**Background**

A specialist maker of pneumatic components sells through dealers to builders of rotary assembly machines. These builders need a compact pneumatic cylinder that carries a cam. Rollers on a turning table pass over it, always in one direction. With the cam out they ride up it, and behind its top they may drop freely. With the cam in they pass untouched.

**Goals**

- Stroke 15 mm, powered both ways, with a theoretical push of 295 N at 6 bar.
- Payload 15 kg on the cam's top, and speed up to 500 mm/s.
- Free rollers run with their undersides 96 mm above the mounting face. The cam lifts them by at least 10 mm, or clears them by at least 2 mm.
- The lift follows a 42° slope with rounded ends, set by the table's timing.
- The cam turns by no more than 0.5° in all about the stroke axis.
- Both end positions can be sensed with the customer's size 8 slot-mounted cylinder switches.
- A worn cam can be changed on site without opening the air side or realigning it.
- The ratings can be read on the body.
- Five million strokes without regreasing.

**Constraints**

- 1,500 a year.
- Rear mounting to ISO 21287, size 25: M5 on a 26 mm square.
- The rollers are 20 mm in diameter and 6 mm wide. They circle at a mean radius of 52 mm about an axis 64 mm from the cylinder's axis, 1 mm to one side of the body's diagonal.
- Hose fittings are G1/8 to ISO 16030, both on one side, and the connections end within 35 mm of the cylinder's axis.
- Body no wider than 45 mm, connections apart.
- Mass no more than 450 g.
- Filtered air, normally 6 bar and at most 10 bar. The machine supplies valves and throttles.
- −20 to 80 °C.

# The design

**What the rollers do to the cylinder**

The payload weighs 15 × 9.81 = 147 N. On the 42° slope it also pushes 147 × tan 42° = 132 N across. The rollers pass about 12 mm off the cylinder's axis, so every load tilts the slide, and the sideways push also twists it. The third case is the full thrust at 10 bar, 491 N, held against the cam's top.

**1. Bore and stroke**

A 25 mm bore gives 491 mm², so 294.5 N at 6 bar, rated as 295 N. A 10 mm rod leaves 412 mm² and 247 N for the return. The cam rises 13 mm from its low step to its top, and the 15 mm stroke carries the top below the rollers.

**2. A height budget with 1 mm to spare**

The retracted top may stand at most 94 mm high. Two 12 mm caps, a 30 mm barrel, a 6 mm gap, an 8 mm yoke, a 6 mm plate and a 19 mm finger make 93 mm.

A barrel 10 mm longer would spread the bearings better, but would put the retracted top at 103 mm, in the rollers' way. A shorter finger doesn't rescue it: the plate's own face would then stand at 99 mm when out. Air cushions lose for the same reason, so elastic buffers stop the piston.

**3. One rod for tilt, two for twist**

The piston rod carries the tilt. It runs in a lined bush in the front cap, and an acetal band on the piston runs in the bore. Their middles are 12.3 mm apart at full stroke.

| Case at full stroke | Moment | Band, 75 mm² | Bush, 80 mm² |
|---|---|---|---|
| 147 N on the top | 1.7 N m | 1.9 MPa | 1.8 MPa |
| 491 N on the top | 5.8 N m | 6.3 MPa | 5.9 MPa |
| Roller halfway up the slope | 6.2 N m | 6.7 MPa | 8 MPa |
| Roller near the slope's top | 7.3 N m | 8 MPa | 9.1 MPa |

Acetal takes about 5 MPa moving and 20 at rest; the bush takes far more.

Twist is 1.5 N m. Two 6 mm guide rods, 36.8 mm apart, take 1.5 / 0.0368 ≈ 41 N each, or 0.7 MPa on their bushes. With 0.08 mm of play they let the cam turn 0.25° in all. A 10 mm square piston rod with the same play would allow about 0.9°. A miniature rail beside the body, 8 mm high with its carriage, would make it 47.5 mm wide.

The piston rod is 10 mm, of stainless 303. At 7.3 N m it bends at 75 MPa. A rigid 15 kg landing on the cam is harsher: an estimated 15 N m, or 15,000 / 78 = 190 MPa at the rod's flats, so the notch effect there has to be worked out before the endurance test. An 8 mm rod would leave only 18 mm² around the yoke screw's hole, and the screw's 5.8 kN would press 320 MPa into the aluminium, above its yield. The 10 mm rod bears on 40 mm², at 145 MPa.

**4. Closing the body without blocking the guides**

Four through-bolts would fill all four corners. Instead, two short hollow M8 × 1 screws hold each cap. The rear pair shares its corners with the guide rods, which stop 3 mm short of the screws when in. Each screw takes 491 / 2 = 246 N at 10 bar. Its own M5 thread serves as a mounting thread.

**5. Piston and end stops**

Two aluminium halves clamp on the rod's stepped end. Together they hold the seal, the band, an O-ring and a ring magnet. The magnet trips switches in three T-slots of the barrel.

Each polyurethane buffer stands 1 mm proud. At an estimated 3,700 N/mm, a 0.3 J blow with 491 N of thrust and 147 N of weight presses it in by 0.6 mm, or an estimated 0.9 mm hot.

**6. Air connections**

G1/8 is 9.7 mm across and would leave 1.1 mm of wall on each side in a 12 mm cap. The caps therefore have M5 ports, and brass adapters carry the G1/8 thread. At 500 mm/s the air runs at (25 / 2)² × 0.5 = 78 m/s through the 2 mm passages. The ports lie 2.6 mm to either side of the middle.

**7. A cam that comes off by itself**

A cam in one piece with the yoke would mean undoing all three rods to change it. The steel plate comes off with two screws, and two dowels put it back in place. One yoke hole is round and the other is a slot 0.3 mm longer, which takes up pitch error.

**Making it at 1,500 a year**

- Barrel and caps: 6063-T6 profile, sawn and machined. The extrusion gives the outline and T-slots. The bore is honed, hard anodised and polished.
- Piston halves: turned 6061-T6, with each half's bore and outer seat in one chucking.
- Yoke: 6061-T6, milled from plate in two set-ups and anodised.
- Rods: cold-drawn stainless 303, turned, with milled flats, then ground.
- Cam plate: C45, milled, with a hardened ramp and ground dowel holes.
- Buffers: moulded TPU, one shape for both ends.
- Collar screws: cold headed, rolled, drilled and tapped.
- Adapters: turned from hexagon brass bar and nickel plated.
- Rating label and tag: die-cut PET film. The label is clear and printed in black on its underside, where oil can't reach the print.
- Bought: bushes, seals, O-rings, band, magnet, nut, dowels and the other screws.

**Assembly and service**

1. Fit buffer and O-ring to the rear cap and screw it to the barrel, 4.5 N m.
2. Fit bushes, rod seal, buffer and O-ring to the front cap. Push the greased rod in from outside, piston end first, so its flats never pass the seal.
3. Stack the piston on the rod and tighten the nut, 2.5 N m.
4. Ease the piston into the greased bore and screw on the front cap.
5. Hang the guide rods finger-tight on the yoke and let them find their bushes. Then tighten the centre screw to 7 N m and the other two to 1 N m.
6. Add labels and adapters, test for leaks, then add the cam plate.

There are no cables. With the cam plate off, a key reaches the front mounting threads through the yoke.

**Check against the brief**

- Stroke and push: met, 15 mm and 294.5 N.
- Payload: missed. The mean bearing pressures pass, but with play and bending the band's edge is estimated at about 22 MPa when a roller nears the slope's top, above its 20, and at 22 × 15 / 7.3 ≈ 45 MPa when a rigid 15 kg lands on the cam. The band must be of a stronger material, such as fabric-filled phenolic, whose edge pressure and wear on the bore have to be worked out and tested. The buyer must also give the rollers' speed, as their inertia on the slope is left out.
- Speed: 2 kg and the slide's 0.2 kg give 2.2 × 0.5² / 2 = 0.28 J, within the buffers' 0.3 J, but their stiffness has to be measured, also hot. Missed with 15 kg, which must be throttled to 190 mm/s to stay within 0.3 J. Is that quick enough for the buyer? If not, the machine must add a shock absorber for 15 × 0.5² / 2 = 1.9 J and the work of the air, plus that of the weight on the way down.
- Rollers: met in lift, 12 mm, and in place, with the cam from radius 48.5 to 56 mm under rollers from 49 to 55 mm. General tolerances can add up to 1.3 mm and cut the 3 mm of clearance to 1.7 mm, so the heights need closer ones.
- Slope: met, 42°, straight over the middle 6.3 mm of the rise.
- Turning: met when new, 0.25° of play and 0.03° of bending, as 41 N bends a guide rod by 0.01 mm. Wear is to be tested.
- Switches: the slots are 5.2 mm wide at the mouth; fit and switching points are to be tested.
- Cam change: met, by two screws outside the air side and two dowels.
- Ratings on the body: met. The label reads "25 × 15 mm", "max 10 bar", "6 bar: 295 N", "2 kg: 500 mm/s", "15 kg: 190 mm/s" and "−20 to 80 °C". In narrow letters 1.5 mm high the longest line takes about 13 of its 16 mm, and six lines 2.8 mm apart take 5 × 2.8 + 1.5 = 15.5 of its 20 mm. The 15 kg line waits for the stronger band.
- Five million strokes: to be tested.
- Mounting: met, four M5 threads on a 26 mm square, but the rear adapter's hexagon reaches 1 to 2 mm past the mounting face, so the machine's pad must end at the port side, which the buyer has yet to confirm.
- Fittings: thread and place met, 7.5 mm deep from the mouth and ending 30.8 mm from the axis. The seal on the adapter's end face, only 1.2 mm wide, is to be tested.
- Body width: met, 39.5 mm.
- Mass: met, about 400 g.
- 10 bar: to be proof tested. The barrel's thinnest pressurised wall sees 1 MPa × 12.5 / 1.88 = 6.6 MPa.
- Temperature: to be tested. At −20 °C a rigid 15 kg landing on the cam swings the yoke screw by an estimated 59 MPa, against a fatigue limit of 60, so that joint needs more reserve before release.

Other weak spots:

- The piston nut's torque puts about 2.5 kN, or 210 MPa, into the rod's 3.9 mm relief, so the bar is cold drawn.
- Without air the slide is free and a load drops. The machine must hold it with a pilot-operated check valve at the rear port, and have a way to vent the trapped air before service, once the load is off or propped.
- The gap under the yoke closes to 6 mm, and that from the cam plate's lug to the front adapter to 4 mm. Both need a guard on the machine.

The model below still has the acetal band. Its release waits for the stronger one, closer height tolerances, more reserve in the yoke screw's joint, and the buyer's answers on speed and the pad. The instructions packed with each cylinder demand the check valve, the way to vent the trapped air and the guard from the machine's builder.

design.py (build123d, millimetres) builds the pieces and their assembly, and ends with product, the parts list, where each made piece names the folder of its shop programs. Its other words: bodies: what moves as one, the first standing still; joins: how the copies of a body hold; joints: a tree, each at 0 in the pose drawn; stops: copies that meet at the end of a range; order: each copy with the way it comes from, and how far; show: about six seconds of the product at work; stands: false if it is held, hung or bolted down; mounted: what a wall, door or bench holds; part_of: the larger machine; yearly: how many are made in a year; spec: the ratings, loads, sizes and flows of such a product; drives: what moves each axis; tools: tool points with their payload; tolerances: datums, sizes and fits that matter, by piece. Part 1 of 2:

FILE: design.py
"""Guided compact air cylinder, bore 25, stroke 15, with a cam jaw on its yoke."""
from math import atan2, cos, degrees, hypot, radians, sin, sqrt, tan

from build123d import *


# Cylinder
BORE = 25
STROKE = 15
CAP_W = 39.5
CAP_T = 12
BARREL_W = 39
BARREL_L = 15 + STROKE
CORNER_PITCH = 26  # ISO 21287 mounting square
FLANK_R = 16  # the side faces curve in beyond the corner holes
CORNER_R = 1.5
EDGE = 0.3  # edge break
LEAD = 0.4  # lead-in on the ends of rods, buffers and adapters
DRILL_POINT = 140

# T-slots for size 8 cylinder switches
SLOT_MOUTH = 5.2
SLOT_W = 6.6
SLOT_H = 3.3
SLOT_FLOOR = 14.45  # from the axis
SLOT_R = 0.5
SLOT_LIP_R = 0.5
SLOT_ANGLES = (0, 90, 180)

# Barrel channels and collar screws
CHANNEL_D = 7  # core size of M8 x 1
CHANNEL_TAP = 14
BORE_LEAD, LEAD_ANGLE = 1.2, 20  # the mouth is 25.9 across, for O-rings of 25.5 and a piston seal of 25.7
COLLAR_D, COLLAR_PITCH = 8, 1  # M8 x 1
COLLAR_L = 19
COLLAR_THREAD_L = 14
COLLAR_HEAD_D = 10
COLLAR_HEAD_H = 5
COLLAR_TIP = 0.6
SOCKET_AF = 6.08  # double hexagon for a 6 mm key; plated, it stays within the 6.02 to 6.14 of ISO 4762
SOCKET_DEPTH = 3.8
SOCKET_MOUTH = 8
COLLAR_HOLE = 8.3
COLLAR_BORE_D = 11.5
COLLAR_BORE_H = 5.2
COLLAR_EDGE = 0.1
COLLAR_TAP = 16  # mounting thread, from the head's top

# Threads: diameter, pitch, tap drill
M3, M5, M6 = (3, 0.5, 2.5), (5, 0.8, 4.2), (6, 1, 5)
G18 = (9.728, 0.907, 8.8)  # G1/8, ISO 228

# Caps, inside
SPIGOT_D = BORE - 0.03
SPIGOT_H, SPIGOT_EDGE = 2.7, 0.2
SPIGOT_FOOT_D, SPIGOT_FOOT_H = BORE + 0.1, 0.8  # stands in the bore's lead-in, and keeps the O-ring out of the joint
GROOVE_D, GROOVE_W = 23.5, 1.3  # squeezes the O-ring by 24%
CAP_RING = (23, 1)
BUFFER_SEAT_D, BUFFER_SEAT_H = 20.5, 1.9
BEAD_GROOVE_D, BEAD_GROOVE_W = BUFFER_SEAT_D + 0.8, 1  # at the floor of the seat
PEG_HOLE_D, PEG_HOLE_H, PEG_EDGE, PEG_Y = 2.5, 2, 0.2, 8.4  # clocks the buffer
NUT_ROOM_D, NUT_ROOM_H = 11, 7.6  # clears the stud with the buffer pressed flat
CENTRING_D, CENTRING_H = 9, 2.1  # ISO 21287 centring recess, H9
MOUNT_BORE_D, MOUNT_BORE_H = 8, 4.5
ROD_BUSH = (10, 12, 8)  # ISO 3547
GUIDE_BUSH = (6, 8, 10)
ROD_BUSH_PRESS, GUIDE_BUSH_PRESS = 0.05, 0.08  # bushes are sold oversize, outside and inside
ROD_BUSH_WALL, GUIDE_BUSH_WALL = 0.99, 0.98  # pressed into H7 seats, their bores close to 10.02 and 6.04
ROD_BUSH_JOINT = 0.02  # butted, and turned away from the load
ROD_BUSH_LEAD = 0.8
UNDERCUT_D, UNDERCUT_W = 8.4, 1.5  # the foot of a guide bush springs out into this ring
GUIDE_HOLE = 6.5
WEB_D = 10.6  # between the bush and the rod seal
SEAL_GROOVE_D, SEAL_GROOVE_W = 14, 3.2
SEAL_LIP_D, SEAL_LIP_T = 12.2, 0.8

# Ports, M5
PORT_X = 2.6  # the rear port to the right, the front port to the left
PORT_FROM_END = 6
PORT_TAP, PORT_DEPTH = 8, 11.5
AIR_D, AIR_Y = 2, -8.7  # from the port into the chamber
AIR_R, AIR_TURN = hypot(PORT_X, AIR_Y), degrees(atan2(AIR_Y, PORT_X))

# Buffers
BUFFER_SHORE_A = 85  # soft, since its seat holds it all round
BUFFER_ID = 12  # leaves room to bulge
BUFFER_PRESS = 0.1
BUFFER_PROUD = 1  # the hardest rated blow takes 0.6 of this
BEAD_D, BEAD_H, BEAD_LEAD = BEAD_GROOVE_D - 0.1, 0.8, 0.5  # snaps into the cap's groove
BUFFER_H = BUFFER_SEAT_H + BUFFER_PROUD
BUFFER_GAP_W, BUFFER_GAP_H = 2, 0.7  # air passes between the humps
BUFFER_DRAFT = 10  # of the gaps' flanks
BUFFER_NOTCH = AIR_D + 1  # over the air hole
PEG_D, PEG_H = PEG_HOLE_D - 0.2, PEG_HOLE_H - 0.5  # too thick for the air hole

# Piston
PISTON_D = 24.5  # only the wear band meets the bore
PISTON_BORE = 6
FRONT_LAND, MIDDLE_LAND = 0.8, 0.7
PISTON_GROOVE_D, PISTON_GROOVE_W = 18, 2.3
PISTON_SEAL_W = 2.1
PISTON_SEAL_SQUEEZE = (0.15, 0.25)  # its foot and its bead stand out by this before fitting
PISTON_RING = (6, 1)
RING_SEAT_D, RING_SEAT_H = 7.5, 1.4  # between the halves; squeezes the O-ring by 23%
RING_LEAD = (0.6, 0.35)
PISTON_EDGE = 0.2
BAND_SEAT_D, BAND_W, BAND_END_PLAY = 22, 3, 0.1  # the band lies on the metal of the rear half
BAND_PLAY = 0.05
BAND_GAP = 1
MAGNET_OD, MAGNET_ID, MAGNET_T = 19, 13, 2
GLUE_GAP = 0.1  # the magnet is bedded in its groove and carries no load
BOSS_D, BOSS_H = 10, 1.5  # under the nut; lengthens the rear half's seat on the rod
LIP_SQUEEZE = 0.3  # the rod seal's lips stand out by this before fitting
PISTON_L = BARREL_L - STROKE - 2 * (SPIGOT_H + BUFFER_PROUD)
FRONT_HALF_T = FRONT_LAND + PISTON_GROOVE_W + MIDDLE_LAND
REAR_HALF_T = PISTON_L - FRONT_HALF_T
REAR_LAND = REAR_HALF_T - BAND_W - BAND_END_PLAY
MAGNET_ROOM = (MAGNET_ID - 2 * GLUE_GAP, MAGNET_OD + 2 * GLUE_GAP, MAGNET_T + GLUE_GAP)
NUT_AF, NUT_H = 8, 4.7  # ISO 4032 M5

# Yoke
YOKE_GAP = 6
YOKE_W = 39
YOKE_T = 8
NOTCH_R = 1.6
SEAT_H = 1.2  # each rod stands in a seat whose flats keep it from turning
ROD_SEAT = (10, 9.3)  # diameter and flats; centres the piston rod
GUIDE_SEAT = (6.4, 5.4)  # a guide rod floats by 0.2 each way until its screw is tight
RECESS_D, RECESS_H = 14, 4.2  # centring recess, holds the screw's head
YOKE_SCREW_HOLE = 6.4  # ISO 273 fine; leaves the rod's end a wide face on the web
GUIDE_SCREW_HOLE, GUIDE_SCREW_BORE_D, GUIDE_SCREW_BORE_H = 3.4, 6.5, 3.4
ACCESS_D = 7.5  # a key reaches the front mounting threads
TOOL_CIRCLE = 22  # two M5 and two dowel holes
DOWEL_D, DOWEL_L = 5, 8
DOWEL_HOLE = DOWEL_D + 0.03  # slip fit on a stock m6 dowel
DOWEL_SLOT = 0.3  # the second hole is this much longer towards the first, and takes up the error of their pitch

# Rods
ROD_D = ROD_BUSH[0] - 0.03  # running fit
ROD_FLATS, ROD_FLATS_L = 9, 5
ROD_END_EDGE = 0.15  # small, so that 40 mm2 of the piston rod bear on the yoke
ROD_BORE_D, ROD_BORE_H, ROD_MOUTH = 6.2, 5, 0.1  # lets the yoke screw stretch over 7.6 mm
ROD_TAP, ROD_DRILL = ROD_BORE_H + 12, ROD_BORE_H + 15
ROD_LEAD = (1, 0.35)  # at the piston end, which goes through the rod seal
RELIEF_D, RELIEF_W = 3.9, 1.2  # M5 thread relief
PILOT_D, PILOT_L = PISTON_BORE - 0.03, PISTON_L + BOSS_H - RELIEF_W - 0.2
STUD_L = PISTON_L + BOSS_H + NUT_H + M5[1]
GUIDE_D = GUIDE_BUSH[0] - 0.04  # running fit
GUIDE_L = 34  # fills its bush when out, and clears the collar screw when in
GUIDE_FLATS, GUIDE_FLATS_L = 5, 4
GUIDE_TAP, GUIDE_DRILL, GUIDE_MOUTH = 7.5, 9, 0.15

# Jaw plate: x runs through its two screws, y towards the axis of the cam's ring
JAW_TURN = 45
JAW_T = 6
JAW_L = 53
JAW_FRONT, JAW_BACK = 22.5, 23  # from the line of the screws
CAM_AXIS = (1, 64)
SECTOR = 23.5  # half angle of the ring segment
JAW_BLEND_R = 10
JAW_SIDE = 19.7  # the clipped corner, from the cylinder's axis
LUG_IN, LUG_OUT, LUG_H = 21, 27, 8
LUG_ROOT_R = 1
LUG_HOLE_X, LUG_HOLE_Z, LUG_HOLE_EDGE = -1.5, -4, 0.2
JAW_HOLE = 5.5
JAW_DOWEL_D, JAW_DOWEL_H = DOWEL_D - 0.02, 4  # press fit
JAW_DOWEL_DRILL = (4.8, JAW_DOWEL_H + 0.6)
CAM_R, CAM_W = 56, 7.5
CAM_ROOT_R = 0.5
STEP_H, TIP_H = 6, 19
RAMP_TURN = -10  # the ramp is straight across at this angle of the ring
RAMP_FOOT = -7  # where its slope meets the step, along the track
RAMP_ANGLE = 42
RAMP_FOOT_R, RAMP_TOP_R = 16, 10
DROP_X, DROP_ANGLE = 4.5, 17  # where the tip ends on the convex side

# Port adapters, M5 male to G1/8 female
ADAPTER_AF = 14
ADAPTER_CORNERS = ADAPTER_AF / cos(radians(30)) + 0.1  # the bevels run out just past the corners
ADAPTER_HEX_H = 3.7
ADAPTER_BEVEL = 0.5
ADAPTER_D = 13.5
ADAPTER_L = 10.5
ADAPTER_STUD = 7
ADAPTER_THREAD_L = 7.5  # full thread; ISO 16030 asks for 7.4
ADAPTER_RELIEF_D, ADAPTER_DRILL = 9.9, 9  # the thread runs out into this relief
ADAPTER_MOUTH = 10.2
ADAPTER_TURN = (16, 11)  # where the rear and the front hexagon come tight
SEALING_RING = (4.92, 8, 0.5)  # hard: it seals by 39 MPa on its faces, and stays captive in the relief

# Labels: width, height, thickness, corner (round on the label, clipped on the tag), and their middles on the barrel
LABEL, LABEL_AT = (16, 20, 0.1, 1), (-1.7, 11.5)
TAG, TAG_AT = (10, 20.5, 0.25, 0.8), (-9.4, 12.2)

# Screws: diameter, length, head diameter, head height, key
JAW_SCREW = (5, 12, 8.5, 5, 4)
GUIDE_SCREW = (3, 10, 5.5, 3, 2.5)
YOKE_SCREW = (6, 16, 10, 4, 4)
JAW_SCREW_TURN = (-12, -12)

# Heights, retracted
Z_REAR = 2  # the rear adapter's hexagon reaches past the rear face
Z_BARREL = Z_REAR + CAP_T
Z_FRONT = Z_BARREL + BARREL_L
Z_FACE = Z_FRONT + CAP_T
Z_PISTON = Z_BARREL + SPIGOT_H + BUFFER_PROUD
Z_SHOULDER = Z_PISTON + PISTON_L
Z_YOKE = Z_FACE + YOKE_GAP
Z_JAW = Z_YOKE + YOKE_T
ROD_L = Z_YOKE + SEAT_H - Z_SHOULDER
BUSH_Z = BUFFER_SEAT_H - SPIGOT_H  # in the front cap
SEAL_Z = CAP_T - SEAL_LIP_T - SEAL_GROOVE_W
GROOVE_Z = SPIGOT_FOOT_H + GROOVE_W / 2  # of an O-ring, from the barrel's end

GUIDE_CORNERS = [(s * CORNER_PITCH / 2, s * CORNER_PITCH / 2) for s in (-1, 1)]  # also the rear collar screws
SCREW_CORNERS = [(x, -y) for x, y in GUIDE_CORNERS]  # the front collar screws
TOOL_THREADS = [(s * TOOL_CIRCLE / sqrt(8), s * TOOL_CIRCLE / sqrt(8)) for s in (-1, 1)]
TOOL_DOWELS = [(x, -y) for x, y in TOOL_THREADS]
DOWEL_HOLE_AT, DOWEL_SLOT_AT = TOOL_DOWELS
JAW_HOLES = [(s * TOOL_CIRCLE / 2, 0) for s in (-1, 1)]
JAW_DOWELS = [(y, x) for x, y in JAW_HOLES]
UP = (Align.CENTER, Align.CENTER, Align.MIN)
DOWN = (Align.CENTER, Align.CENTER, Align.MAX)


def point(d):
    """Height of a drill's point."""
    return d / 2 / tan(radians(DRILL_POINT / 2))


def turned(*outline):
    """A body of revolution about z from (diameter, z) corners."""
    with BuildPart(mode=Mode.PRIVATE) as body:
        with BuildSketch(Plane.XZ):
            Polygon(*[(d / 2, z) for d, z in outline], align=None)
        revolve(axis=Axis.Z)
    return body.part


def sleeve(bore, outside, length, edge=0):
    with BuildPart(mode=Mode.PRIVATE) as ring:
        Cylinder(outside / 2, length, align=UP)
        Cylinder(bore / 2, length, align=UP, mode=Mode.SUBTRACT)
        if edge:
            chamfer(ring.edges().filter_by(GeomType.CIRCLE), edge)
    return ring.part


def stepped_hole(*steps, lead=EDGE, blind=False):
    """The room of a hole that runs from z = 0 down through (diameter, depth) steps, with a lead-in."""
    outline, top = [(0, 0), (steps[0][0] + 2 * lead, 0)], lead
    for d, depth in steps:
        outline += [(d, -top), (d, -depth)]
        top = depth
    return turned(*outline, (0, -top - blind * point(d)))


def countersink(d, run=EDGE, rise=EDGE):
    return turned((0, 0), (d + 2 * rise, 0), (d, -run), (0, -run))


def lead_in(run):
    """Length and height of a shallow lead-in."""
    return run, run * tan(radians(LEAD_ANGLE))


def from_above(spots, z):
    return Locations(*[(x, y, z) for x, y in spots])


def from_below(spots, z):
    return Locations(*[Location((x, y, z), (180, 0, 0)) for x, y in spots])


def from_port_face(x, z):
    return Locations(Location((x, -CAP_W / 2, z), (90, 0, 0)))


def blank_profile(width):
    """A square whose two side faces curve in towards the corners."""
    with BuildSketch(mode=Mode.PRIVATE) as section:
        RectangleRounded(width, CORNER_PITCH + 2 * FLANK_R, FLANK_R)
        Rectangle(2 * width, width, mode=Mode.INTERSECT)
        fillet([v for v in vertices() if abs(v.Y) > width / 2 - 0.01], CORNER_R)
    return section.sketch


def profile(width, inner_r=SLOT_R):
    """The section that caps, barrel and yoke share, with its three T-slots."""
    half, roof, undercut = width / 2, SLOT_FLOOR + SLOT_H, (SLOT_W - SLOT_MOUTH) / 2
    wall = [(SLOT_FLOOR, SLOT_W / 2), (roof - undercut / 2, SLOT_W / 2), (roof + undercut / 2, SLOT_MOUTH / 2), (width, SLOT_MOUTH / 2)]
    with BuildSketch(mode=Mode.PRIVATE) as slot:
        Polygon(*[(x, -y) for x, y in wall], *reversed(wall), align=None)
        fillet([v for v in vertices() if v.X < roof], inner_r)
        fillet([v for v in vertices() if roof < v.X < half and abs(v.Y) < SLOT_MOUTH / 2 + 0.01], SLOT_LIP_R)
    with BuildSketch(mode=Mode.PRIVATE) as section:
        add(blank_profile(width))
        for angle in SLOT_ANGLES:
            add(slot.sketch.rotate(Axis.Z, angle), mode=Mode.SUBTRACT)
        fillet([v for v in vertices() if max(abs(v.X), abs(v.Y)) > half - 0.01 and min(abs(v.X), abs(v.Y)) < SLOT_W], SLOT_LIP_R)
    return section.sketch


def spigot():
    """Centres a cap in the bore and carries its O-ring."""
    near, far, edge = SPIGOT_FOOT_H, SPIGOT_FOOT_H + GROOVE_W, SPIGOT_EDGE
    return turned((0, 0), (SPIGOT_FOOT_D, 0), (SPIGOT_FOOT_D, near), (GROOVE_D, near), (GROOVE_D, far), (SPIGOT_D, far),
                  (SPIGOT_D, SPIGOT_H - edge), (SPIGOT_D - 2 * edge, SPIGOT_H), (0, SPIGOT_H))


def port():
    return stepped_hole((M5[0], PORT_TAP), (M5[2], PORT_DEPTH), blind=True)


def buffer_seat(*beyond):
    return stepped_hole((BUFFER_SEAT_D, BUFFER_SEAT_H - BEAD_GROOVE_W), (BEAD_GROOVE_D, BUFFER_SEAT_H), *beyond)


def peg_hole():
    return stepped_hole((PEG_HOLE_D, PEG_HOLE_H), lead=PEG_EDGE, blind=True)


def collar_seat():
    return stepped_hole((COLLAR_BORE_D, COLLAR_BORE_H), (COLLAR_HOLE, CAP_T), lead=COLLAR_EDGE)


def make_barrel():
    with BuildPart() as barrel:
        extrude(profile(BARREL_W), BARREL_L)
        run, rise = lead_in(BORE_LEAD)
        add(turned((0, 0), (BORE + 2 * rise, 0), (BORE, run), (BORE, BARREL_L - run), (BORE + 2 * rise, BARREL_L), (0, BARREL_L)), mode=Mode.SUBTRACT)
        channel = stepped_hole((COLLAR_D, CHANNEL_TAP), (CHANNEL_D, BARREL_L))
        with from_above(SCREW_CORNERS, BARREL_L):
            add(channel, mode=Mode.SUBTRACT)
        with from_below(GUIDE_CORNERS, 0):
            add(channel, mode=Mode.SUBTRACT)
    return barrel.part


def make_rear_cap():
    """The rear face lies on z = 0."""
    with BuildPart() as cap:
        extrude(profile(CAP_W), CAP_T)
        chamfer(cap.edges().filter_by(Plane.XY), EDGE)
        with Locations((0, 0, CAP_T)):
            add(spigot())
        with Locations((0, 0, CAP_T + SPIGOT_H)):
            add(buffer_seat((NUT_ROOM_D, NUT_ROOM_H)), mode=Mode.SUBTRACT)
        with from_above([(0, PEG_Y)], CAP_T + SPIGOT_H - BUFFER_SEAT_H):
            add(peg_hole(), mode=Mode.SUBTRACT)
        with from_below([(0, 0)], 0):
            add(stepped_hole((CENTRING_D, CENTRING_H)), mode=Mode.SUBTRACT)
        with from_below(GUIDE_CORNERS, 0):
            add(collar_seat(), mode=Mode.SUBTRACT)
        with from_below(SCREW_CORNERS, 0):
            add(stepped_hole((MOUNT_BORE_D, MOUNT_BORE_H), (M5[0], CAP_T)), mode=Mode.SUBTRACT)
        with from_port_face(PORT_X, PORT_FROM_END):
            add(port(), mode=Mode.SUBTRACT)
        with Locations((PORT_X, AIR_Y, PORT_FROM_END)):
            Cylinder(AIR_D / 2, CAP_T, align=UP, mode=Mode.SUBTRACT)
    return cap.part


def make_front_cap():
    """It seats on the barrel at z = 0."""
    with BuildPart() as cap:
        extrude(profile(CAP_W), CAP_T)
        chamfer(cap.edges().filter_by(Plane.XY), EDGE)
        with from_below([(0, 0)], 0):
            add(spigot())
        with from_below([(0, 0)], -SPIGOT_H):
            add(buffer_seat((ROD_BUSH[1], BUFFER_SEAT_H + ROD_BUSH[2]), (WEB_D, SPIGOT_H + SEAL_Z),
                            (SEAL_GROOVE_D, SPIGOT_H + SEAL_Z + SEAL_GROOVE_W), (SEAL_LIP_D, SPIGOT_H + CAP_T)), mode=Mode.SUBTRACT)
        with from_below([(0, 0)], BUSH_Z):
            add(countersink(ROD_BUSH[1], *lead_in(ROD_BUSH_LEAD)), mode=Mode.SUBTRACT)
        with from_below([(0, PEG_Y)], BUSH_Z):
            add(peg_hole(), mode=Mode.SUBTRACT)
        with Locations((0, 0, CAP_T)):
            add(countersink(SEAL_LIP_D), mode=Mode.SUBTRACT)
        with from_above(SCREW_CORNERS, CAP_T):
            add(collar_seat(), mode=Mode.SUBTRACT)
        with from_above(GUIDE_CORNERS, CAP_T):
            add(stepped_hole((GUIDE_BUSH[1], GUIDE_BUSH[2] - UNDERCUT_W), (UNDERCUT_D, GUIDE_BUSH[2]), (GUIDE_HOLE, CAP_T)), mode=Mode.SUBTRACT)
        with from_port_face(-PORT_X, CAP_T - PORT_FROM_END):
            add(port(), mode=Mode.SUBTRACT)
        with Locations((-PORT_X, AIR_Y, CAP_T - PORT_FROM_END)):
            Cylinder(AIR_D / 2, CAP_T, align=DOWN, mode=Mode.SUBTRACT)
    return cap.part


def socket_outline():
    """The twelve points and twelve inner corners of a double hexagon."""
    radii = (SOCKET_AF / 2 / cos(radians(30)), SOCKET_AF / 2 / cos(radians(15)))
    return [(radii[k % 2] * cos(radians(15 * k)), radii[k % 2] * sin(radians(15 * k))) for k in range(24)]


def make_collar_screw():
    """Hollow: it holds a cap on the barrel and carries an M5 mounting thread."""
    with BuildPart() as screw:
        add(turned((0, -COLLAR_L), (COLLAR_D - 2 * COLLAR_TIP, -COLLAR_L), (COLLAR_D, COLLAR_TIP - COLLAR_L), (COLLAR_D, 0), (COLLAR_HEAD_D, 0),
                   (COLLAR_HEAD_D, COLLAR_HEAD_H - EDGE), (COLLAR_HEAD_D - 2 * EDGE, COLLAR_HEAD_H), (0, COLLAR_HEAD_H)))
        with BuildSketch(Plane.XY.offset(COLLAR_HEAD_H)):
            Polygon(*socket_outline(), align=None)
        extrude(amount=-SOCKET_DEPTH, mode=Mode.SUBTRACT)
        with Locations((0, 0, COLLAR_HEAD_H)):
            add(stepped_hole((M5[0], COLLAR_TAP), (M5[2], COLLAR_HEAD_H + COLLAR_L), lead=(SOCKET_MOUTH - M5[0]) / 2), mode=Mode.SUBTRACT)
    return screw.part


def make_buffer():
    """An end stop of soft polyurethane, with four humps, a bead round its foot, a notch for the air and a peg that clocks it."""
    with BuildPart() as buffer:
        outside = BUFFER_SEAT_D + BUFFER_PRESS
        add(turned((BUFFER_ID, 0), (BUFFER_SEAT_D - EDGE, 0), (BEAD_D, BEAD_LEAD), (BEAD_D, BEAD_H), (outside, BEAD_H), (outside, BUFFER_H - LEAD),
                   (outside - 2 * LEAD, BUFFER_H), (BUFFER_ID, BUFFER_H)))
        for angle in (AIR_TURN, AIR_TURN + 90):
            with BuildSketch(Plane(Rot(Z=angle) * Plane.XZ.location)):
                with Locations((0, BUFFER_H)):
                    Trapezoid(BUFFER_GAP_W, BUFFER_GAP_H, 90 - BUFFER_DRAFT, rotation=180, align=(Align.CENTER, Align.MIN))
            extrude(amount=outside, both=True, mode=Mode.SUBTRACT)
        with BuildSketch():
            with PolarLocations(AIR_R + BUFFER_NOTCH / 2, 1, AIR_TURN):
                SlotCenterToCenter(BUFFER_NOTCH, BUFFER_NOTCH)
        extrude(amount=BUFFER_H, mode=Mode.SUBTRACT)
        with Locations((0, PEG_Y)):
            add(turned((0, -PEG_H), (PEG_D - 2 * EDGE, -PEG_H), (PEG_D, EDGE - PEG_H), (PEG_D, 0), (0, 0)))
    return buffer.part


def make_front_piston_half():
    """Carries the piston seal, and the O-ring that seals it to the rod."""
    top, edge = FRONT_HALF_T, PISTON_EDGE
    with BuildPart() as half:
        add(turned((0, 0), (PISTON_D - 2 * edge, 0), (PISTON_D, edge), (PISTON_D, top - edge), (PISTON_D - 2 * edge, top), (0, top)))
        with Locations((0, 0, MIDDLE_LAND)):
            add(sleeve(PISTON_GROOVE_D, BORE, PISTON_GROOVE_W), mode=Mode.SUBTRACT)
        with Locations((0, 0, top)):
            add(stepped_hole((PISTON_BORE, top - RING_SEAT_H), (RING_SEAT_D, top), lead=edge), mode=Mode.SUBTRACT)
        with from_below([(0, 0)], 0):
            add(countersink(RING_SEAT_D, *RING_LEAD), mode=Mode.SUBTRACT)
    return half.part


def make_rear_piston_half():
    """Its rim carries the wear band, and a groove in its face the magnet. It meets the buffer on z = 0."""
    top, edge = REAR_HALF_T, PISTON_EDGE
    with BuildPart() as half:
        add(turned((0, -BOSS_H), (BOSS_D - 2 * edge, -BOSS_H), (BOSS_D, edge - BOSS_H), (BOSS_D, 0), (PISTON_D - 2 * edge, 0), (PISTON_D, edge),
                   (PISTON_D, REAR_LAND), (BAND_SEAT_D, REAR_LAND), (BAND_SEAT_D, top - EDGE), (BAND_SEAT_D - 2 * EDGE, top), (0, top)))
        with Locations((0, 0, top - MAGNET_ROOM[2])):
            add(sleeve(*MAGNET_ROOM), mode=Mode.SUBTRACT)
        with Locations((0, 0, top)):
            add(stepped_hole((PISTON_BORE, top + BOSS_H), lead=edge), mode=Mode.SUBTRACT)
    return half.part


def make_piston_rod():
    """Its shoulder lies on z = 0."""
    (run, rise), edge = ROD_LEAD, ROD_END_EDGE
    stud = -PILOT_L - RELIEF_W
    with BuildPart() as rod:
        add(turned((0, -STUD_L), (RELIEF_D, -STUD_L), (M5[0], (M5[0] - RELIEF_D) / 2 - STUD_L), (M5[0], stud), (RELIEF_D, stud), (RELIEF_D, -PILOT_L),
                   (PILOT_D - 2 * LEAD, -PILOT_L), (PILOT_D, LEAD - PILOT_L), (PILOT_D, 0), (ROD_D - 2 * rise, 0), (ROD_D, run),
                   (ROD_D, ROD_L - edge), (ROD_D - 2 * edge, ROD_L), (0, ROD_L)))
        with Locations((0, 0, ROD_L)):
            add(stepped_hole((ROD_BORE_D, ROD_BORE_H), (M6[0], ROD_TAP), (M6[2], ROD_DRILL), lead=ROD_MOUTH, blind=True), mode=Mode.SUBTRACT)
            with GridLocations(0, ROD_FLATS + ROD_D, 1, 2):
                Box(ROD_D, ROD_D, ROD_FLATS_L, align=DOWN, mode=Mode.SUBTRACT)
    return rod.part


def make_guide_rod():
    with BuildPart() as rod:
        add(turned((0, 0), (GUIDE_D - 2 * LEAD, 0), (GUIDE_D, 2 * LEAD), (GUIDE_D, GUIDE_L - ROD_END_EDGE), (GUIDE_D - 2 * ROD_END_EDGE, GUIDE_L), (0, GUIDE_L)))
        with Locations((0, 0, GUIDE_L)):
            add(stepped_hole((M3[0], GUIDE_TAP), (M3[2], GUIDE_DRILL), lead=GUIDE_MOUTH, blind=True), mode=Mode.SUBTRACT)
            with GridLocations(0, GUIDE_FLATS + GUIDE_D, 1, 2):
                Box(GUIDE_D, GUIDE_D, GUIDE_FLATS_L, align=DOWN, mode=Mode.SUBTRACT)
    return rod.part


def rod_seat(d, flats):
    with BuildSketch(mode=Mode.PRIVATE) as seat:
        Circle(d / 2)
        Rectangle(2 * d, flats, mode=Mode.INTERSECT)
        fillet([v for v in vertices() if abs(v.Y) > flats / 4], NOTCH_R)
    return seat.sketch


def rod_seats():
    return [rod_seat(*ROD_SEAT), *[Pos(x, y) * rod_seat(*GUIDE_SEAT) for x, y in GUIDE_CORNERS]]


def dowel_slot():
    with BuildSketch(mode=Mode.PRIVATE) as slot:
        with Locations(DOWEL_SLOT_AT):
            SlotCenterToCenter(DOWEL_SLOT, DOWEL_HOLE, rotation=-JAW_TURN)
    return slot.sketch


def make_yoke():
    with BuildPart() as yoke:
        extrude(profile(YOKE_W, NOTCH_R), YOKE_T)
        chamfer(yoke.edges().filter_by(Plane.XY), EDGE)
        with Locations((0, 0, YOKE_T)):
            add(stepped_hole((RECESS_D, RECESS_H), (YOKE_SCREW_HOLE, YOKE_T)), mode=Mode.SUBTRACT)
        with from_above(GUIDE_CORNERS, YOKE_T):
            add(stepped_hole((GUIDE_SCREW_BORE_D, GUIDE_SCREW_BORE_H), (GUIDE_SCREW_HOLE, YOKE_T)), mode=Mode.SUBTRACT)
        for spots, d in ((SCREW_CORNERS, ACCESS_D), (TOOL_THREADS, M5[0]), ([DOWEL_HOLE_AT], DOWEL_HOLE)):
            with from_above(spots, YOKE_T):
                add(stepped_hole((d, YOKE_T)), mode=Mode.SUBTRACT)
        extrude(dowel_slot(), YOKE_T, mode=Mode.SUBTRACT)
        chamfer(yoke.edges(Select.LAST).filter_by_position(Axis.Z, YOKE_T - 0.01, YOKE_T + 0.01), EDGE)
        for seat in rod_seats():
            extrude(seat, SEAT_H, mode=Mode.SUBTRACT)
            chamfer(yoke.edges(Select.LAST).filter_by_position(Axis.Z, -0.01, 0.01), EDGE)
    return yoke.part


def jaw_outline():
    """A segment of the cam's ring, with corners clipped along the yoke's sides."""
    (x, y), half, slope = CAM_AXIS, JAW_L / 2, tan(radians(SECTOR))
    lug, side, knee = LUG_OUT * sqrt(2), JAW_SIDE * sqrt(2), y - half / slope
    with BuildSketch(mode=Mode.PRIVATE) as outline:
        Polygon((x - (y - JAW_FRONT) * slope, JAW_FRONT), (x - half, knee), (x - half, half - x - lug), (JAW_BACK - lug, -JAW_BACK),
                (side - JAW_BACK, -JAW_BACK), (x + half, x + half - side), (x + half, knee), (x + (y - JAW_FRONT) * slope, JAW_FRONT), align=None)
        fillet([v for v in vertices() if abs(v.Y - knee) < 0.01], JAW_BLEND_R)
    return outline.sketch


RAMP_PLACE = Pos(*CAM_AXIS, JAW_T) * Rot(Z=RAMP_TURN)  # x along the track
RAMP_CREST = RAMP_FOOT + (TIP_H - STEP_H) / tan(radians(RAMP_ANGLE))
DROP_PLACE = Pos(CAM_AXIS[0] + DROP_X, CAM_AXIS[1] - sqrt(CAM_R**2 - DROP_X**2), JAW_T + STEP_H) * Rot(Z=DROP_ANGLE)  # x away from the tip
LUG_PLACE = Rot(Z=-JAW_TURN)  # the cylinder's own axes


def make_jaw_plate():
    """Its underside lies on z = 0."""
    # Rollers of the host machine circle the cam's axis and ride up the finger
    reach, inner, root = 2 * CAM_R, CAM_R - CAM_W, CAM_ROOT_R
    with BuildPart() as jaw:
        extrude(jaw_outline().moved(Pos(Z=-LUG_H)), LUG_H + JAW_T)

        # The finger: a rib on the ring, with a fillet on each side
        with BuildSketch(Plane(Pos(*CAM_AXIS, JAW_T) * Plane.XZ.location)):
            with Locations((inner - root, 0)):
                Rectangle(CAM_W + 2 * root, TIP_H, align=Align.MIN)
            with Locations((inner - 2 * root, TIP_H), (CAM_R + 2 * root, TIP_H)):
                RectangleRounded(4 * root, 2 * TIP_H, root, mode=Mode.SUBTRACT)
        revolve(axis=Axis((*CAM_AXIS, 0), (0, 0, 1)), revolution_arc=-180)
        extrude(jaw_outline(), reach, both=True, mode=Mode.INTERSECT)

        # Step, ramp and tip
        with BuildSketch(Plane(RAMP_PLACE * Plane.XZ.location)):
            Polygon((-reach, STEP_H), (RAMP_FOOT, STEP_H), (RAMP_CREST, TIP_H), (reach, TIP_H), (reach, reach), (-reach, reach), align=None)
            for x, r in ((RAMP_FOOT, RAMP_FOOT_R), (RAMP_CREST, RAMP_TOP_R)):
                fillet([v for v in vertices() if abs(v.X - x) < 0.01], r)
        extrude(amount=reach, mode=Mode.SUBTRACT)

        # The drop behind the tip
        with BuildSketch(Plane(DROP_PLACE * Plane.XZ.location)):
            RectangleRounded(reach, reach, root, align=Align.MIN)
        extrude(amount=reach, both=True, mode=Mode.SUBTRACT)

        # The underside is cleared but for the lug
        with BuildSketch(Plane(LUG_PLACE * Plane.YZ.location)):
            with Locations((-LUG_IN, 0)):
                RectangleRounded(reach, reach, LUG_ROOT_R, align=(Align.MIN, Align.MAX))
        extrude(amount=reach, both=True, mode=Mode.SUBTRACT)
        with Locations(LUG_PLACE * Location((LUG_HOLE_X, -LUG_OUT, LUG_HOLE_Z), (90, 0, 0))):
            add(stepped_hole((M5[0], LUG_OUT - LUG_IN), lead=LUG_HOLE_EDGE), mode=Mode.SUBTRACT)

        with from_below(JAW_HOLES, 0):
            add(stepped_hole((JAW_HOLE, JAW_T)), mode=Mode.SUBTRACT)
        with from_below(JAW_DOWELS, 0):
            add(stepped_hole((JAW_DOWEL_D, JAW_DOWEL_H), JAW_DOWEL_DRILL), mode=Mode.SUBTRACT)
    return jaw.part


def make_port_adapter():
    """Its sealing face lies on z = 0."""
    corners, bevel = ADAPTER_CORNERS, ADAPTER_BEVEL
    with BuildPart() as adapter:
        with BuildSketch(Plane.XY.offset(-ADAPTER_STUD)):
            RegularPolygon(ADAPTER_AF / 2, 6, major_radius=False)
        extrude(amount=ADAPTER_STUD + ADAPTER_L)
        add(turned((0, -ADAPTER_STUD), (RELIEF_D, -ADAPTER_STUD), (M5[0], (M5[0] - RELIEF_D) / 2 - ADAPTER_STUD), (M5[0], -RELIEF_W),
                   (RELIEF_D, -RELIEF_W), (RELIEF_D, 0), (ADAPTER_D, 0), (corners, bevel), (corners, ADAPTER_HEX_H - bevel), (ADAPTER_D, ADAPTER_HEX_H),
                   (ADAPTER_D, ADAPTER_L - LEAD), (ADAPTER_D - 2 * LEAD, ADAPTER_L), (0, ADAPTER_L)), mode=Mode.INTERSECT)
        with Locations((0, 0, ADAPTER_L)):
            add(stepped_hole((G18[0], ADAPTER_THREAD_L), (ADAPTER_RELIEF_D, ADAPTER_DRILL), (AIR_D, ADAPTER_L + ADAPTER_STUD),
                             lead=(ADAPTER_MOUTH - G18[0]) / 2), mode=Mode.SUBTRACT)
    return adapter.part


def film(width, height, thickness, corner, trim):
    with BuildPart() as label:
        with BuildSketch():
            Rectangle(width, height)
            trim(vertices(), corner)
        extrude(amount=thickness)
    return label.part


def make_rating_label():
    return film(*LABEL, fillet)


def make_tag():
    return film(*TAG, chamfer)


# Bought parts


def make_rod_bush():
    """As sold, before it is pressed in."""
    outside = ROD_BUSH[1] + ROD_BUSH_PRESS
    with BuildPart() as bush:
        add(sleeve(outside - 2 * ROD_BUSH_WALL, outside, ROD_BUSH[2], 0.2))
        Box(ROD_BUSH_JOINT, outside, 3 * ROD_BUSH[2], align=(Align.CENTER, Align.MAX, Align.CENTER), mode=Mode.SUBTRACT)
    return bush.part


def make_guide_bush():
    """As sold, before it is pressed in."""
    outside = GUIDE_BUSH[1] + GUIDE_BUSH_PRESS
    return sleeve(outside - 2 * GUIDE_BUSH_WALL, outside, GUIDE_BUSH[2], 0.15)


def make_magnet():
    return sleeve(MAGNET_ID, MAGNET_OD, MAGNET_T, EDGE)


def make_sealing_ring():
    return sleeve(*SEALING_RING)


def make_wear_band():
    with BuildPart() as band:
        add(sleeve(BAND_SEAT_D, BORE - BAND_PLAY, BAND_W, PISTON_EDGE))
        Box(BAND_GAP, BORE, 3 * BAND_W, align=(Align.CENTER, Align.MIN, Align.CENTER), mode=Mode.SUBTRACT)
    return band.part


def o_ring(bore, cord):
    with BuildPart() as ring:
        Torus((bore + cord) / 2, cord / 2)
    return ring.part


def make_piston_seal():
    """Seals both ways: a bead on the bore, a foot in the groove and a springy waist between."""
    foot, bead, half = PISTON_GROOVE_D - 2 * PISTON_SEAL_SQUEEZE[0], BORE + 2 * PISTON_SEAL_SQUEEZE[1], PISTON_SEAL_W / 2
    waist = (foot + bead) / 2
    side = [(foot, 0.4 * half), (foot + 1, half), (waist - 1, half), (waist, 0.6 * half), (waist + 1, half), (bead - 1.6, half), (bead, 0.3 * half)]
    return turned(*side, *[(d, -z) for d, z in reversed(side)])


def make_rod_seal():
    """A U-cup that opens to the pressure below, with a wiper lip on top."""
    lip, rim, heel = ROD_D - 2 * LIP_SQUEEZE, SEAL_GROOVE_D + 2 * LIP_SQUEEZE, SEAL_GROOVE_W
    middle, top = (ROD_D + SEAL_GROOVE_D) / 2, SEAL_GROOVE_W + SEAL_LIP_T
    return turned((lip, 0.6), (middle - 1, 0), (middle, 1.4), (middle + 1, 0), (rim, 0.6), (SEAL_GROOVE_D, 2), (SEAL_GROOVE_D, heel), (middle - 0.2, heel),
                  (middle - 1, top), (lip + LIP_SQUEEZE, top), (WEB_D, heel - 0.4), (WEB_D - 0.2, 2))


def cap_screw(d, length, head_d, head_h, key):
    tip, edge = 0.12 * d, 0.1 * d
    with BuildPart() as screw:
        add(turned((0, -length), (d - 2 * tip, -length), (d, tip - length), (d, 0), (head_d, 0), (head_d, head_h), (0, head_h)))
        fillet(screw.edges().filter_by(GeomType.CIRCLE).group_by(Axis.Z)[-1], edge)
        with BuildSketch(Plane.XY.offset(head_h)):
            RegularPolygon(key / 2, 6, major_radius=False)
        extrude(amount=-0.55 * head_h, mode=Mode.SUBTRACT)
        with Locations((0, 0, head_h)):
            add(countersink(0.9 * key, 0.1 * key, 0.15 * key), mode=Mode.SUBTRACT)
    return screw.part


def make_piston_nut():
    corners = NUT_AF / cos(radians(30)) + 0.1
    with BuildPart() as nut:
        with BuildSketch():
            RegularPolygon(NUT_AF / 2, 6, major_radius=False)
        extrude(amount=NUT_H)
        add(turned((M5[0], 0), (NUT_AF - 0.1, 0), (corners, 0.5), (corners, NUT_H - 0.5), (NUT_AF - 0.1, NUT_H), (M5[0], NUT_H)), mode=Mode.INTERSECT)
    return nut.part


def make_dowel():
    with BuildPart() as pin:
        Cylinder(DOWEL_D / 2, DOWEL_L, align=UP)
        chamfer(pin.edges().filter_by(GeomType.CIRCLE), 0.5)
    return pin.part

FLIP = Rot(X=180)
JAW_PLACE = Pos(Z=Z_JAW) * Rot(Z=JAW_TURN)
PORTS = [(PORT_X, Z_REAR + PORT_FROM_END), (-PORT_X, Z_FACE - PORT_FROM_END)]
ON_PORTS = [Location((x, -CAP_W / 2, z), (90, 0, 0)) for x, z in PORTS]

if __name__ == "__main__":
    collar_screw, buffer, cap_ring = make_collar_screw(), make_buffer(), o_ring(*CAP_RING)
    guide_bush, guide_rod, guide_screw = make_guide_bush(), make_guide_rod(), cap_screw(*GUIDE_SCREW)
    adapter, sealing_ring = make_port_adapter(), make_sealing_ring()
    jaw_screw, dowel = cap_screw(*JAW_SCREW), make_dowel()
    assembly = Compound(children=[
        Pos(Z=Z_BARREL) * make_barrel(),  # Barrel-1
        Pos(Z=Z_REAR) * make_rear_cap(),  # Rear cap-1
        Pos(Z=Z_FRONT) * make_front_cap(),  # Front cap-1
        *[Pos(x, y, Z_REAR + COLLAR_BORE_H) * FLIP * collar_screw for x, y in GUIDE_CORNERS],  # Collar screw, thread lock
        *[Pos(x, y, Z_FACE - COLLAR_BORE_H) * collar_screw for x, y in SCREW_CORNERS],  # Collar screw, thread lock
        Pos(Z=Z_BARREL + GROOVE_Z) * cap_ring,  # Cap O-ring-1
        Pos(Z=Z_FRONT - GROOVE_Z) * cap_ring,  # Cap O-ring-2
        Pos(Z=Z_PISTON - BUFFER_H) * buffer,  # Buffer-1
        Pos(Z=Z_FRONT + BUSH_Z) * Rot(Y=180) * buffer,  # Buffer-2
        Pos(Z=Z_FRONT + BUSH_Z) * make_rod_bush(),  # Rod bush-1
        Pos(Z=Z_FRONT + SEAL_Z) * make_rod_seal(),  # Rod seal-1
        *[Pos(x, y, Z_FACE - GUIDE_BUSH[2]) * guide_bush for x, y in GUIDE_CORNERS],  # Guide bush
        *[place * sealing_ring for place in ON_PORTS],  # Sealing ring
        *[place * Pos(Z=SEALING_RING[2]) * Rot(Z=turn) * adapter for place, turn in zip(ON_PORTS, ADAPTER_TURN)],  # Port adapter
        Location((LABEL_AT[0], -BARREL_W / 2, Z_BARREL + LABEL_AT[1]), (90, 0, 0)) * make_rating_label(),  # Rating label-1
        Pos(-BARREL_W / 2, TAG_AT[0], Z_BARREL + TAG_AT[1]) * Rot(Z=-90) * Rot(X=90) * make_tag(),  # Tag-1
        Pos(Z=Z_SHOULDER) * make_piston_rod(),  # Piston rod-1
        Pos(Z=Z_PISTON + REAR_HALF_T) * make_front_piston_half(),  # Front piston half-1
        Pos(Z=Z_PISTON) * make_rear_piston_half(),  # Rear piston half-1
        Pos(Z=Z_SHOULDER - FRONT_LAND - PISTON_GROOVE_W / 2) * make_piston_seal(),  # Piston seal-1
        Pos(Z=Z_PISTON + REAR_HALF_T + RING_SEAT_H - PISTON_RING[1] / 2) * o_ring(*PISTON_RING),  # Piston O-ring-1
        Pos(Z=Z_PISTON + REAR_HALF_T - MAGNET_ROOM[2]) * make_magnet(),  # Ring magnet-1
        Pos(Z=Z_PISTON + REAR_LAND) * make_wear_band(),  # Wear band-1
        Pos(Z=Z_PISTON - BOSS_H - NUT_H) * make_piston_nut(),  # Piston nut, thread lock-1
        Pos(Z=Z_YOKE) * make_yoke(),  # Yoke-1
        *[Pos(x, y, Z_YOKE + SEAT_H - GUIDE_L) * guide_rod for x, y in GUIDE_CORNERS],  # Guide rod
        *[Pos(x, y, Z_JAW - GUIDE_SCREW_BORE_H) * guide_screw for x, y in GUIDE_CORNERS],  # Guide rod screw, thread lock
        Pos(Z=Z_JAW - RECESS_H) * cap_screw(*YOKE_SCREW),  # Yoke screw, thread lock-1
        JAW_PLACE * make_jaw_plate(),  # Jaw plate-1
        *[Pos(x, y, Z_JAW + JAW_DOWEL_H - DOWEL_L) * dowel for x, y in TOOL_DOWELS],  # Dowel
        *[Pos(x, y, Z_JAW + JAW_T) * Rot(Z=turn) * jaw_screw for (x, y), turn in zip(TOOL_THREADS, JAW_SCREW_TURN)],  # Jaw screw, thread lock
    ])


def thread(size, start, end, male=False):
    return {"male": male, "d": size[0], "pitch": size[1], "from": list(start), "to": list(end)}


def copies(name, count=2, first=1):
    return [f"{name}-{k}" for k in range(first, first + count)]


def put(names, way, travel):
    return {"put": [names] if isinstance(names, str) else names, "from": way, "travel": travel}


def spigot_fits(z, way):
    """The O-ring's groove, the centring land and the buffer's seat, on a spigot that rises from z."""
    return [{"at": [GROOVE_D / 2, 0, z + way * GROOVE_Z], "size": "h8", "ra": 1.6},
            {"at": [SPIGOT_D / 2, 0, z + way * (SPIGOT_H - 2 * SPIGOT_EDGE)], "size": "h8"},
            {"at": [BUFFER_SEAT_D / 2, 0, z + way * (SPIGOT_H - 2 * EDGE)], "size": "H10"}]


def flats_fit(x, y, z, across):
    return [{"at": [x, y + side * across / 2, z], "place": 0.05} for side in (-1, 1)]


ABOVE, BELOW, PORT_SIDE = [0, 0, 1], [0, 0, -1], [0, -1, 0]
M8_FINE = (COLLAR_D, COLLAR_PITCH)
TIP = list((JAW_PLACE * Pos(CAM_AXIS[0], CAM_AXIS[1] - CAM_R + CAM_W / 2, JAW_T + TIP_H)).position)
RAMP_MIDDLE = JAW_PLACE * RAMP_PLACE * Pos((RAMP_FOOT + RAMP_CREST) / 2, CAM_W / 2 - CAM_R, (STEP_H + TIP_H) / 2)
TRACK = Vector(1, 0, 0).rotate(Axis.Z, JAW_TURN + RAMP_TURN)
INTO_RAMP = TRACK * sin(radians(RAMP_ANGLE)) + Vector(BELOW) * cos(radians(RAMP_ANGLE))
PAYLOAD_KG = 15
ROLLER_FORCE = round(9.81 * PAYLOAD_KG / cos(radians(RAMP_ANGLE)))  # square to the ramp
MOUTHS = [[x, -CAP_W / 2 - ADAPTER_L + 2, z] for x, z in PORTS]
CHAMBERS = [[PORT_X, AIR_Y, Z_BARREL + SPIGOT_H], [-PORT_X, AIR_Y, Z_FRONT - SPIGOT_H - STROKE / 2]]

product = {
    "name": "Guided compact pneumatic cylinder 25 x 15 with cam jaw",
    "yearly": 1500,
    "pieces": {
        "Barrel": {"folder": "barrel", "material": "aluminium 6063-T6", "finish": "#c2ced2 anodised aluminium",
                   "threads": [*[thread(M8_FINE, (x, y, BARREL_L), (x, y, BARREL_L - CHANNEL_TAP)) for x, y in SCREW_CORNERS],
                               *[thread(M8_FINE, (x, y, 0), (x, y, CHANNEL_TAP)) for x, y in GUIDE_CORNERS]]},
        "Rear cap": {"folder": "rear_cap", "material": "aluminium 6063-T6", "finish": "anodised aluminium",
                     "threads": [thread(M5, (PORT_X, -CAP_W / 2, PORT_FROM_END), (PORT_X, PORT_TAP - CAP_W / 2, PORT_FROM_END)),
                                 *[thread(M5, (x, y, MOUNT_BORE_H), (x, y, CAP_T)) for x, y in SCREW_CORNERS]]},
        "Front cap": {"folder": "front_cap", "material": "aluminium 6063-T6", "finish": "anodised aluminium",
                      "threads": [thread(M5, (-PORT_X, -CAP_W / 2, CAP_T - PORT_FROM_END), (-PORT_X, PORT_TAP - CAP_W / 2, CAP_T - PORT_FROM_END))]},
        "Collar screw, thread lock": {"folder": "collar_screw", "material": "bolt steel 23MnB4", "finish": "zinc steel",
                                      "threads": [thread(M8_FINE, (0, 0, -COLLAR_L), (0, 0, COLLAR_THREAD_L - COLLAR_L), male=True),
                                                  thread(M5, (0, 0, COLLAR_HEAD_H - SOCKET_DEPTH), (0, 0, COLLAR_HEAD_H - COLLAR_TAP))]},
        "Buffer": {"folder": "buffer", "material": "TPU", "finish": "#d9c98f plastic"},
        "Piston rod": {"folder": "piston_rod", "material": "stainless steel 303", "finish": "stainless steel",
                       "threads": [thread(M5, (0, 0, -STUD_L), (0, 0, -PILOT_L - RELIEF_W), male=True), thread(M6, (0, 0, ROD_L - ROD_BORE_H), (0, 0, ROD_L - ROD_TAP))]},
        "Front piston half": {"folder": "front_piston_half", "material": "aluminium 6061-T6", "finish": "aluminium"},
        "Rear piston half": {"folder": "rear_piston_half", "material": "aluminium 6061-T6", "finish": "aluminium"},
        "Yoke": {"folder": "yoke", "material": "aluminium 6061-T6", "finish": "anodised aluminium"},
        "Guide rod": {"folder": "guide_rod", "material": "stainless steel 303", "finish": "stainless steel"},
        "Jaw plate": {"folder": "jaw_plate", "material": "steel C45", "finish": "#6c6e6c phosphated steel"},
        "Port adapter": {"folder": "port_adapter", "material": "brass C360", "finish": "nickel",
                         "threads": [thread(M5, (0, 0, -ADAPTER_STUD), (0, 0, -RELIEF_W), male=True), thread(G18, (0, 0, ADAPTER_L), (0, 0, ADAPTER_L - ADAPTER_THREAD_L))]},
        "Rating label": {"folder": "rating_label", "material": "PET", "finish": "clear"},
        "Tag": {"folder": "tag", "material": "PET", "finish": "white plastic"},
        "Cap O-ring": {"bought": "ORING 23x1", "material": "rubber NBR"},
        "Piston O-ring": {"bought": "ORING 6x1", "material": "rubber NBR"},
        "Piston seal": {"bought": "double-acting pneumatic piston seal 25 x 18 x 2.1, polyurethane, 12 bar", "material": "polyurethane rubber", "finish": "blue rubber", "grams": 0.5},
        "Rod seal": {"bought": "pneumatic rod seal with wiper 10 x 14 x 4, polyurethane, 12 bar", "material": "polyurethane rubber", "finish": "black rubber", "grams": 0.3},
        "Rod bush": {"bought": "wrapped composite bush 10 x 12 x 8", "material": "mild steel strip with sintered bronze and PTFE lining", "finish": "tin-plated steel", "grams": 2.1},
        "Guide bush": {"bought": "plain sleeve bush 6 x 8 x 10, plastic", "material": "filled pa6 with solid lubricant", "finish": "black plastic", "grams": 0.3},
        "Ring magnet": {"bought": "ring magnet 19 x 13 x 2, magnetised along, bonded neodymium", "material": "neodymium magnet", "finish": "dark grey plastic", "grams": 1.8},
        "Wear band": {"bought": "split piston guide ring 25 x 22 x 3, acetal", "material": "acetal (POM)", "finish": "white plastic", "grams": 0.45},
        "Sealing ring": {"bought": "flat sealing ring for M5, 5 x 8 x 0.5, polyamide", "material": "PA6", "finish": "#c9b873 plastic", "grams": 0.02},
        "Piston nut, thread lock": {"bought": "ISO4032 M5"},
        "Guide rod screw, thread lock": {"bought": "ISO4762 M3x10", "finish": "zinc steel"},
        "Yoke screw, thread lock": {"bought": "low head socket screw DIN 7984 M6 x 16, 8.8", "material": "steel", "finish": "zinc steel", "grams": 5.2,
                                    "threads": [thread(M6, (0, 0, 0), (0, 0, -YOKE_SCREW[1]), male=True)]},
        "Jaw screw, thread lock": {"bought": "ISO4762 M5x12", "material": "stainless steel A2-70", "finish": "stainless steel"},
        "Dowel": {"bought": "ISO2338 5x8"},
    },
    "bodies": {
        "body": ["Barrel-1", "Rear cap-1", "Front cap-1"],
        "slide": ["Piston rod-1", "Front piston half-1", "Rear piston half-1", "Piston seal-1", "Piston O-ring-1", "Ring magnet-1", "Wear band-1",
                  "Piston nut, thread lock-1", "Yoke-1", *copies("Guide rod"), *copies("Guide rod screw, thread lock"), "Yoke screw, thread lock-1",
                  "Jaw plate-1", *copies("Dowel"), *copies("Jaw screw, thread lock")],
    },
    # The seals are folded, stretched or laid into their seats, and their shape alone holds them.
    "joins": [
        ["Rod bush-1", "Front cap-1", "press"],
        *[[bush, "Front cap-1", "press"] for bush in copies("Guide bush")],
        ["Buffer-1", "Rear cap-1", "snap"],
        ["Buffer-2", "Front cap-1", "snap"],
        ["Ring magnet-1", "Rear piston half-1", "glue"],
        *[[pin, "Jaw plate-1", "press"] for pin in copies("Dowel")],
        ["Rating label-1", "Barrel-1", "glue"],
        ["Tag-1", "Barrel-1", "glue"],
    ],
    "joints": [{"name": "stroke", "type": "slide", "on": "body", "moves": "slide", "at": [0, 0, Z_FACE], "axis": ABOVE, "range": [0, STROKE]}],
    "stops": [{"joint": "stroke", "at": 0, "between": ["Rear piston half-1", "Buffer-1"]},
              {"joint": "stroke", "at": STROKE, "between": ["Front piston half-1", "Buffer-2"]}],
    # Supply: filtered air of 1.5 to 10 bar from the host machine's 5/2 valve, throttles and dump valve. There are no electrics.
    # Vented, the slide is free and a load drops. The gap under the yoke closes to 6 mm, so the host must guard it.
    # The end impact may be 0.3 J: 500 mm/s holds up to 2 kg, and the full payload is throttled to 190 mm/s.
    # A buffer stops that together with the thrust of 10 bar and the payload's weight in 0.6 mm, and hot in 0.9 mm.
    # The ratings are the push at 6 and 10 bar before friction; the pull is 247 N and 412 N
    "drives": [{"joint": "stroke", "by": ["Barrel-1", "Front piston half-1"], "rated": 295, "peak": 491, "speed": 500, "brake": False}],
    # The piston rod carries all tilt, in its bush and the wear band, 12.3 mm apart when out. The guide rods have the play to take only the torque.
    # Lifted on the tip, 11.8 mm off the axis, the payload puts 140 N on each: 1.9 MPa on the greased band, which bears 5 in motion, and 1.8 MPa on the bush.
    # Their friction leaves about 245 N at the tip at 6 bar.
    # The host's rollers ride up the ramp while the slide stands. With the payload they push 132 N across: 6.7 MPa on the band, which bears 20 at rest,
    # 8 MPa on the bush, which bears 250, and 0.7 MPa on the guide bushes.
    "tools": [{"on": "Jaw plate-1", "at": TIP, "payload_kg": PAYLOAD_KG}],
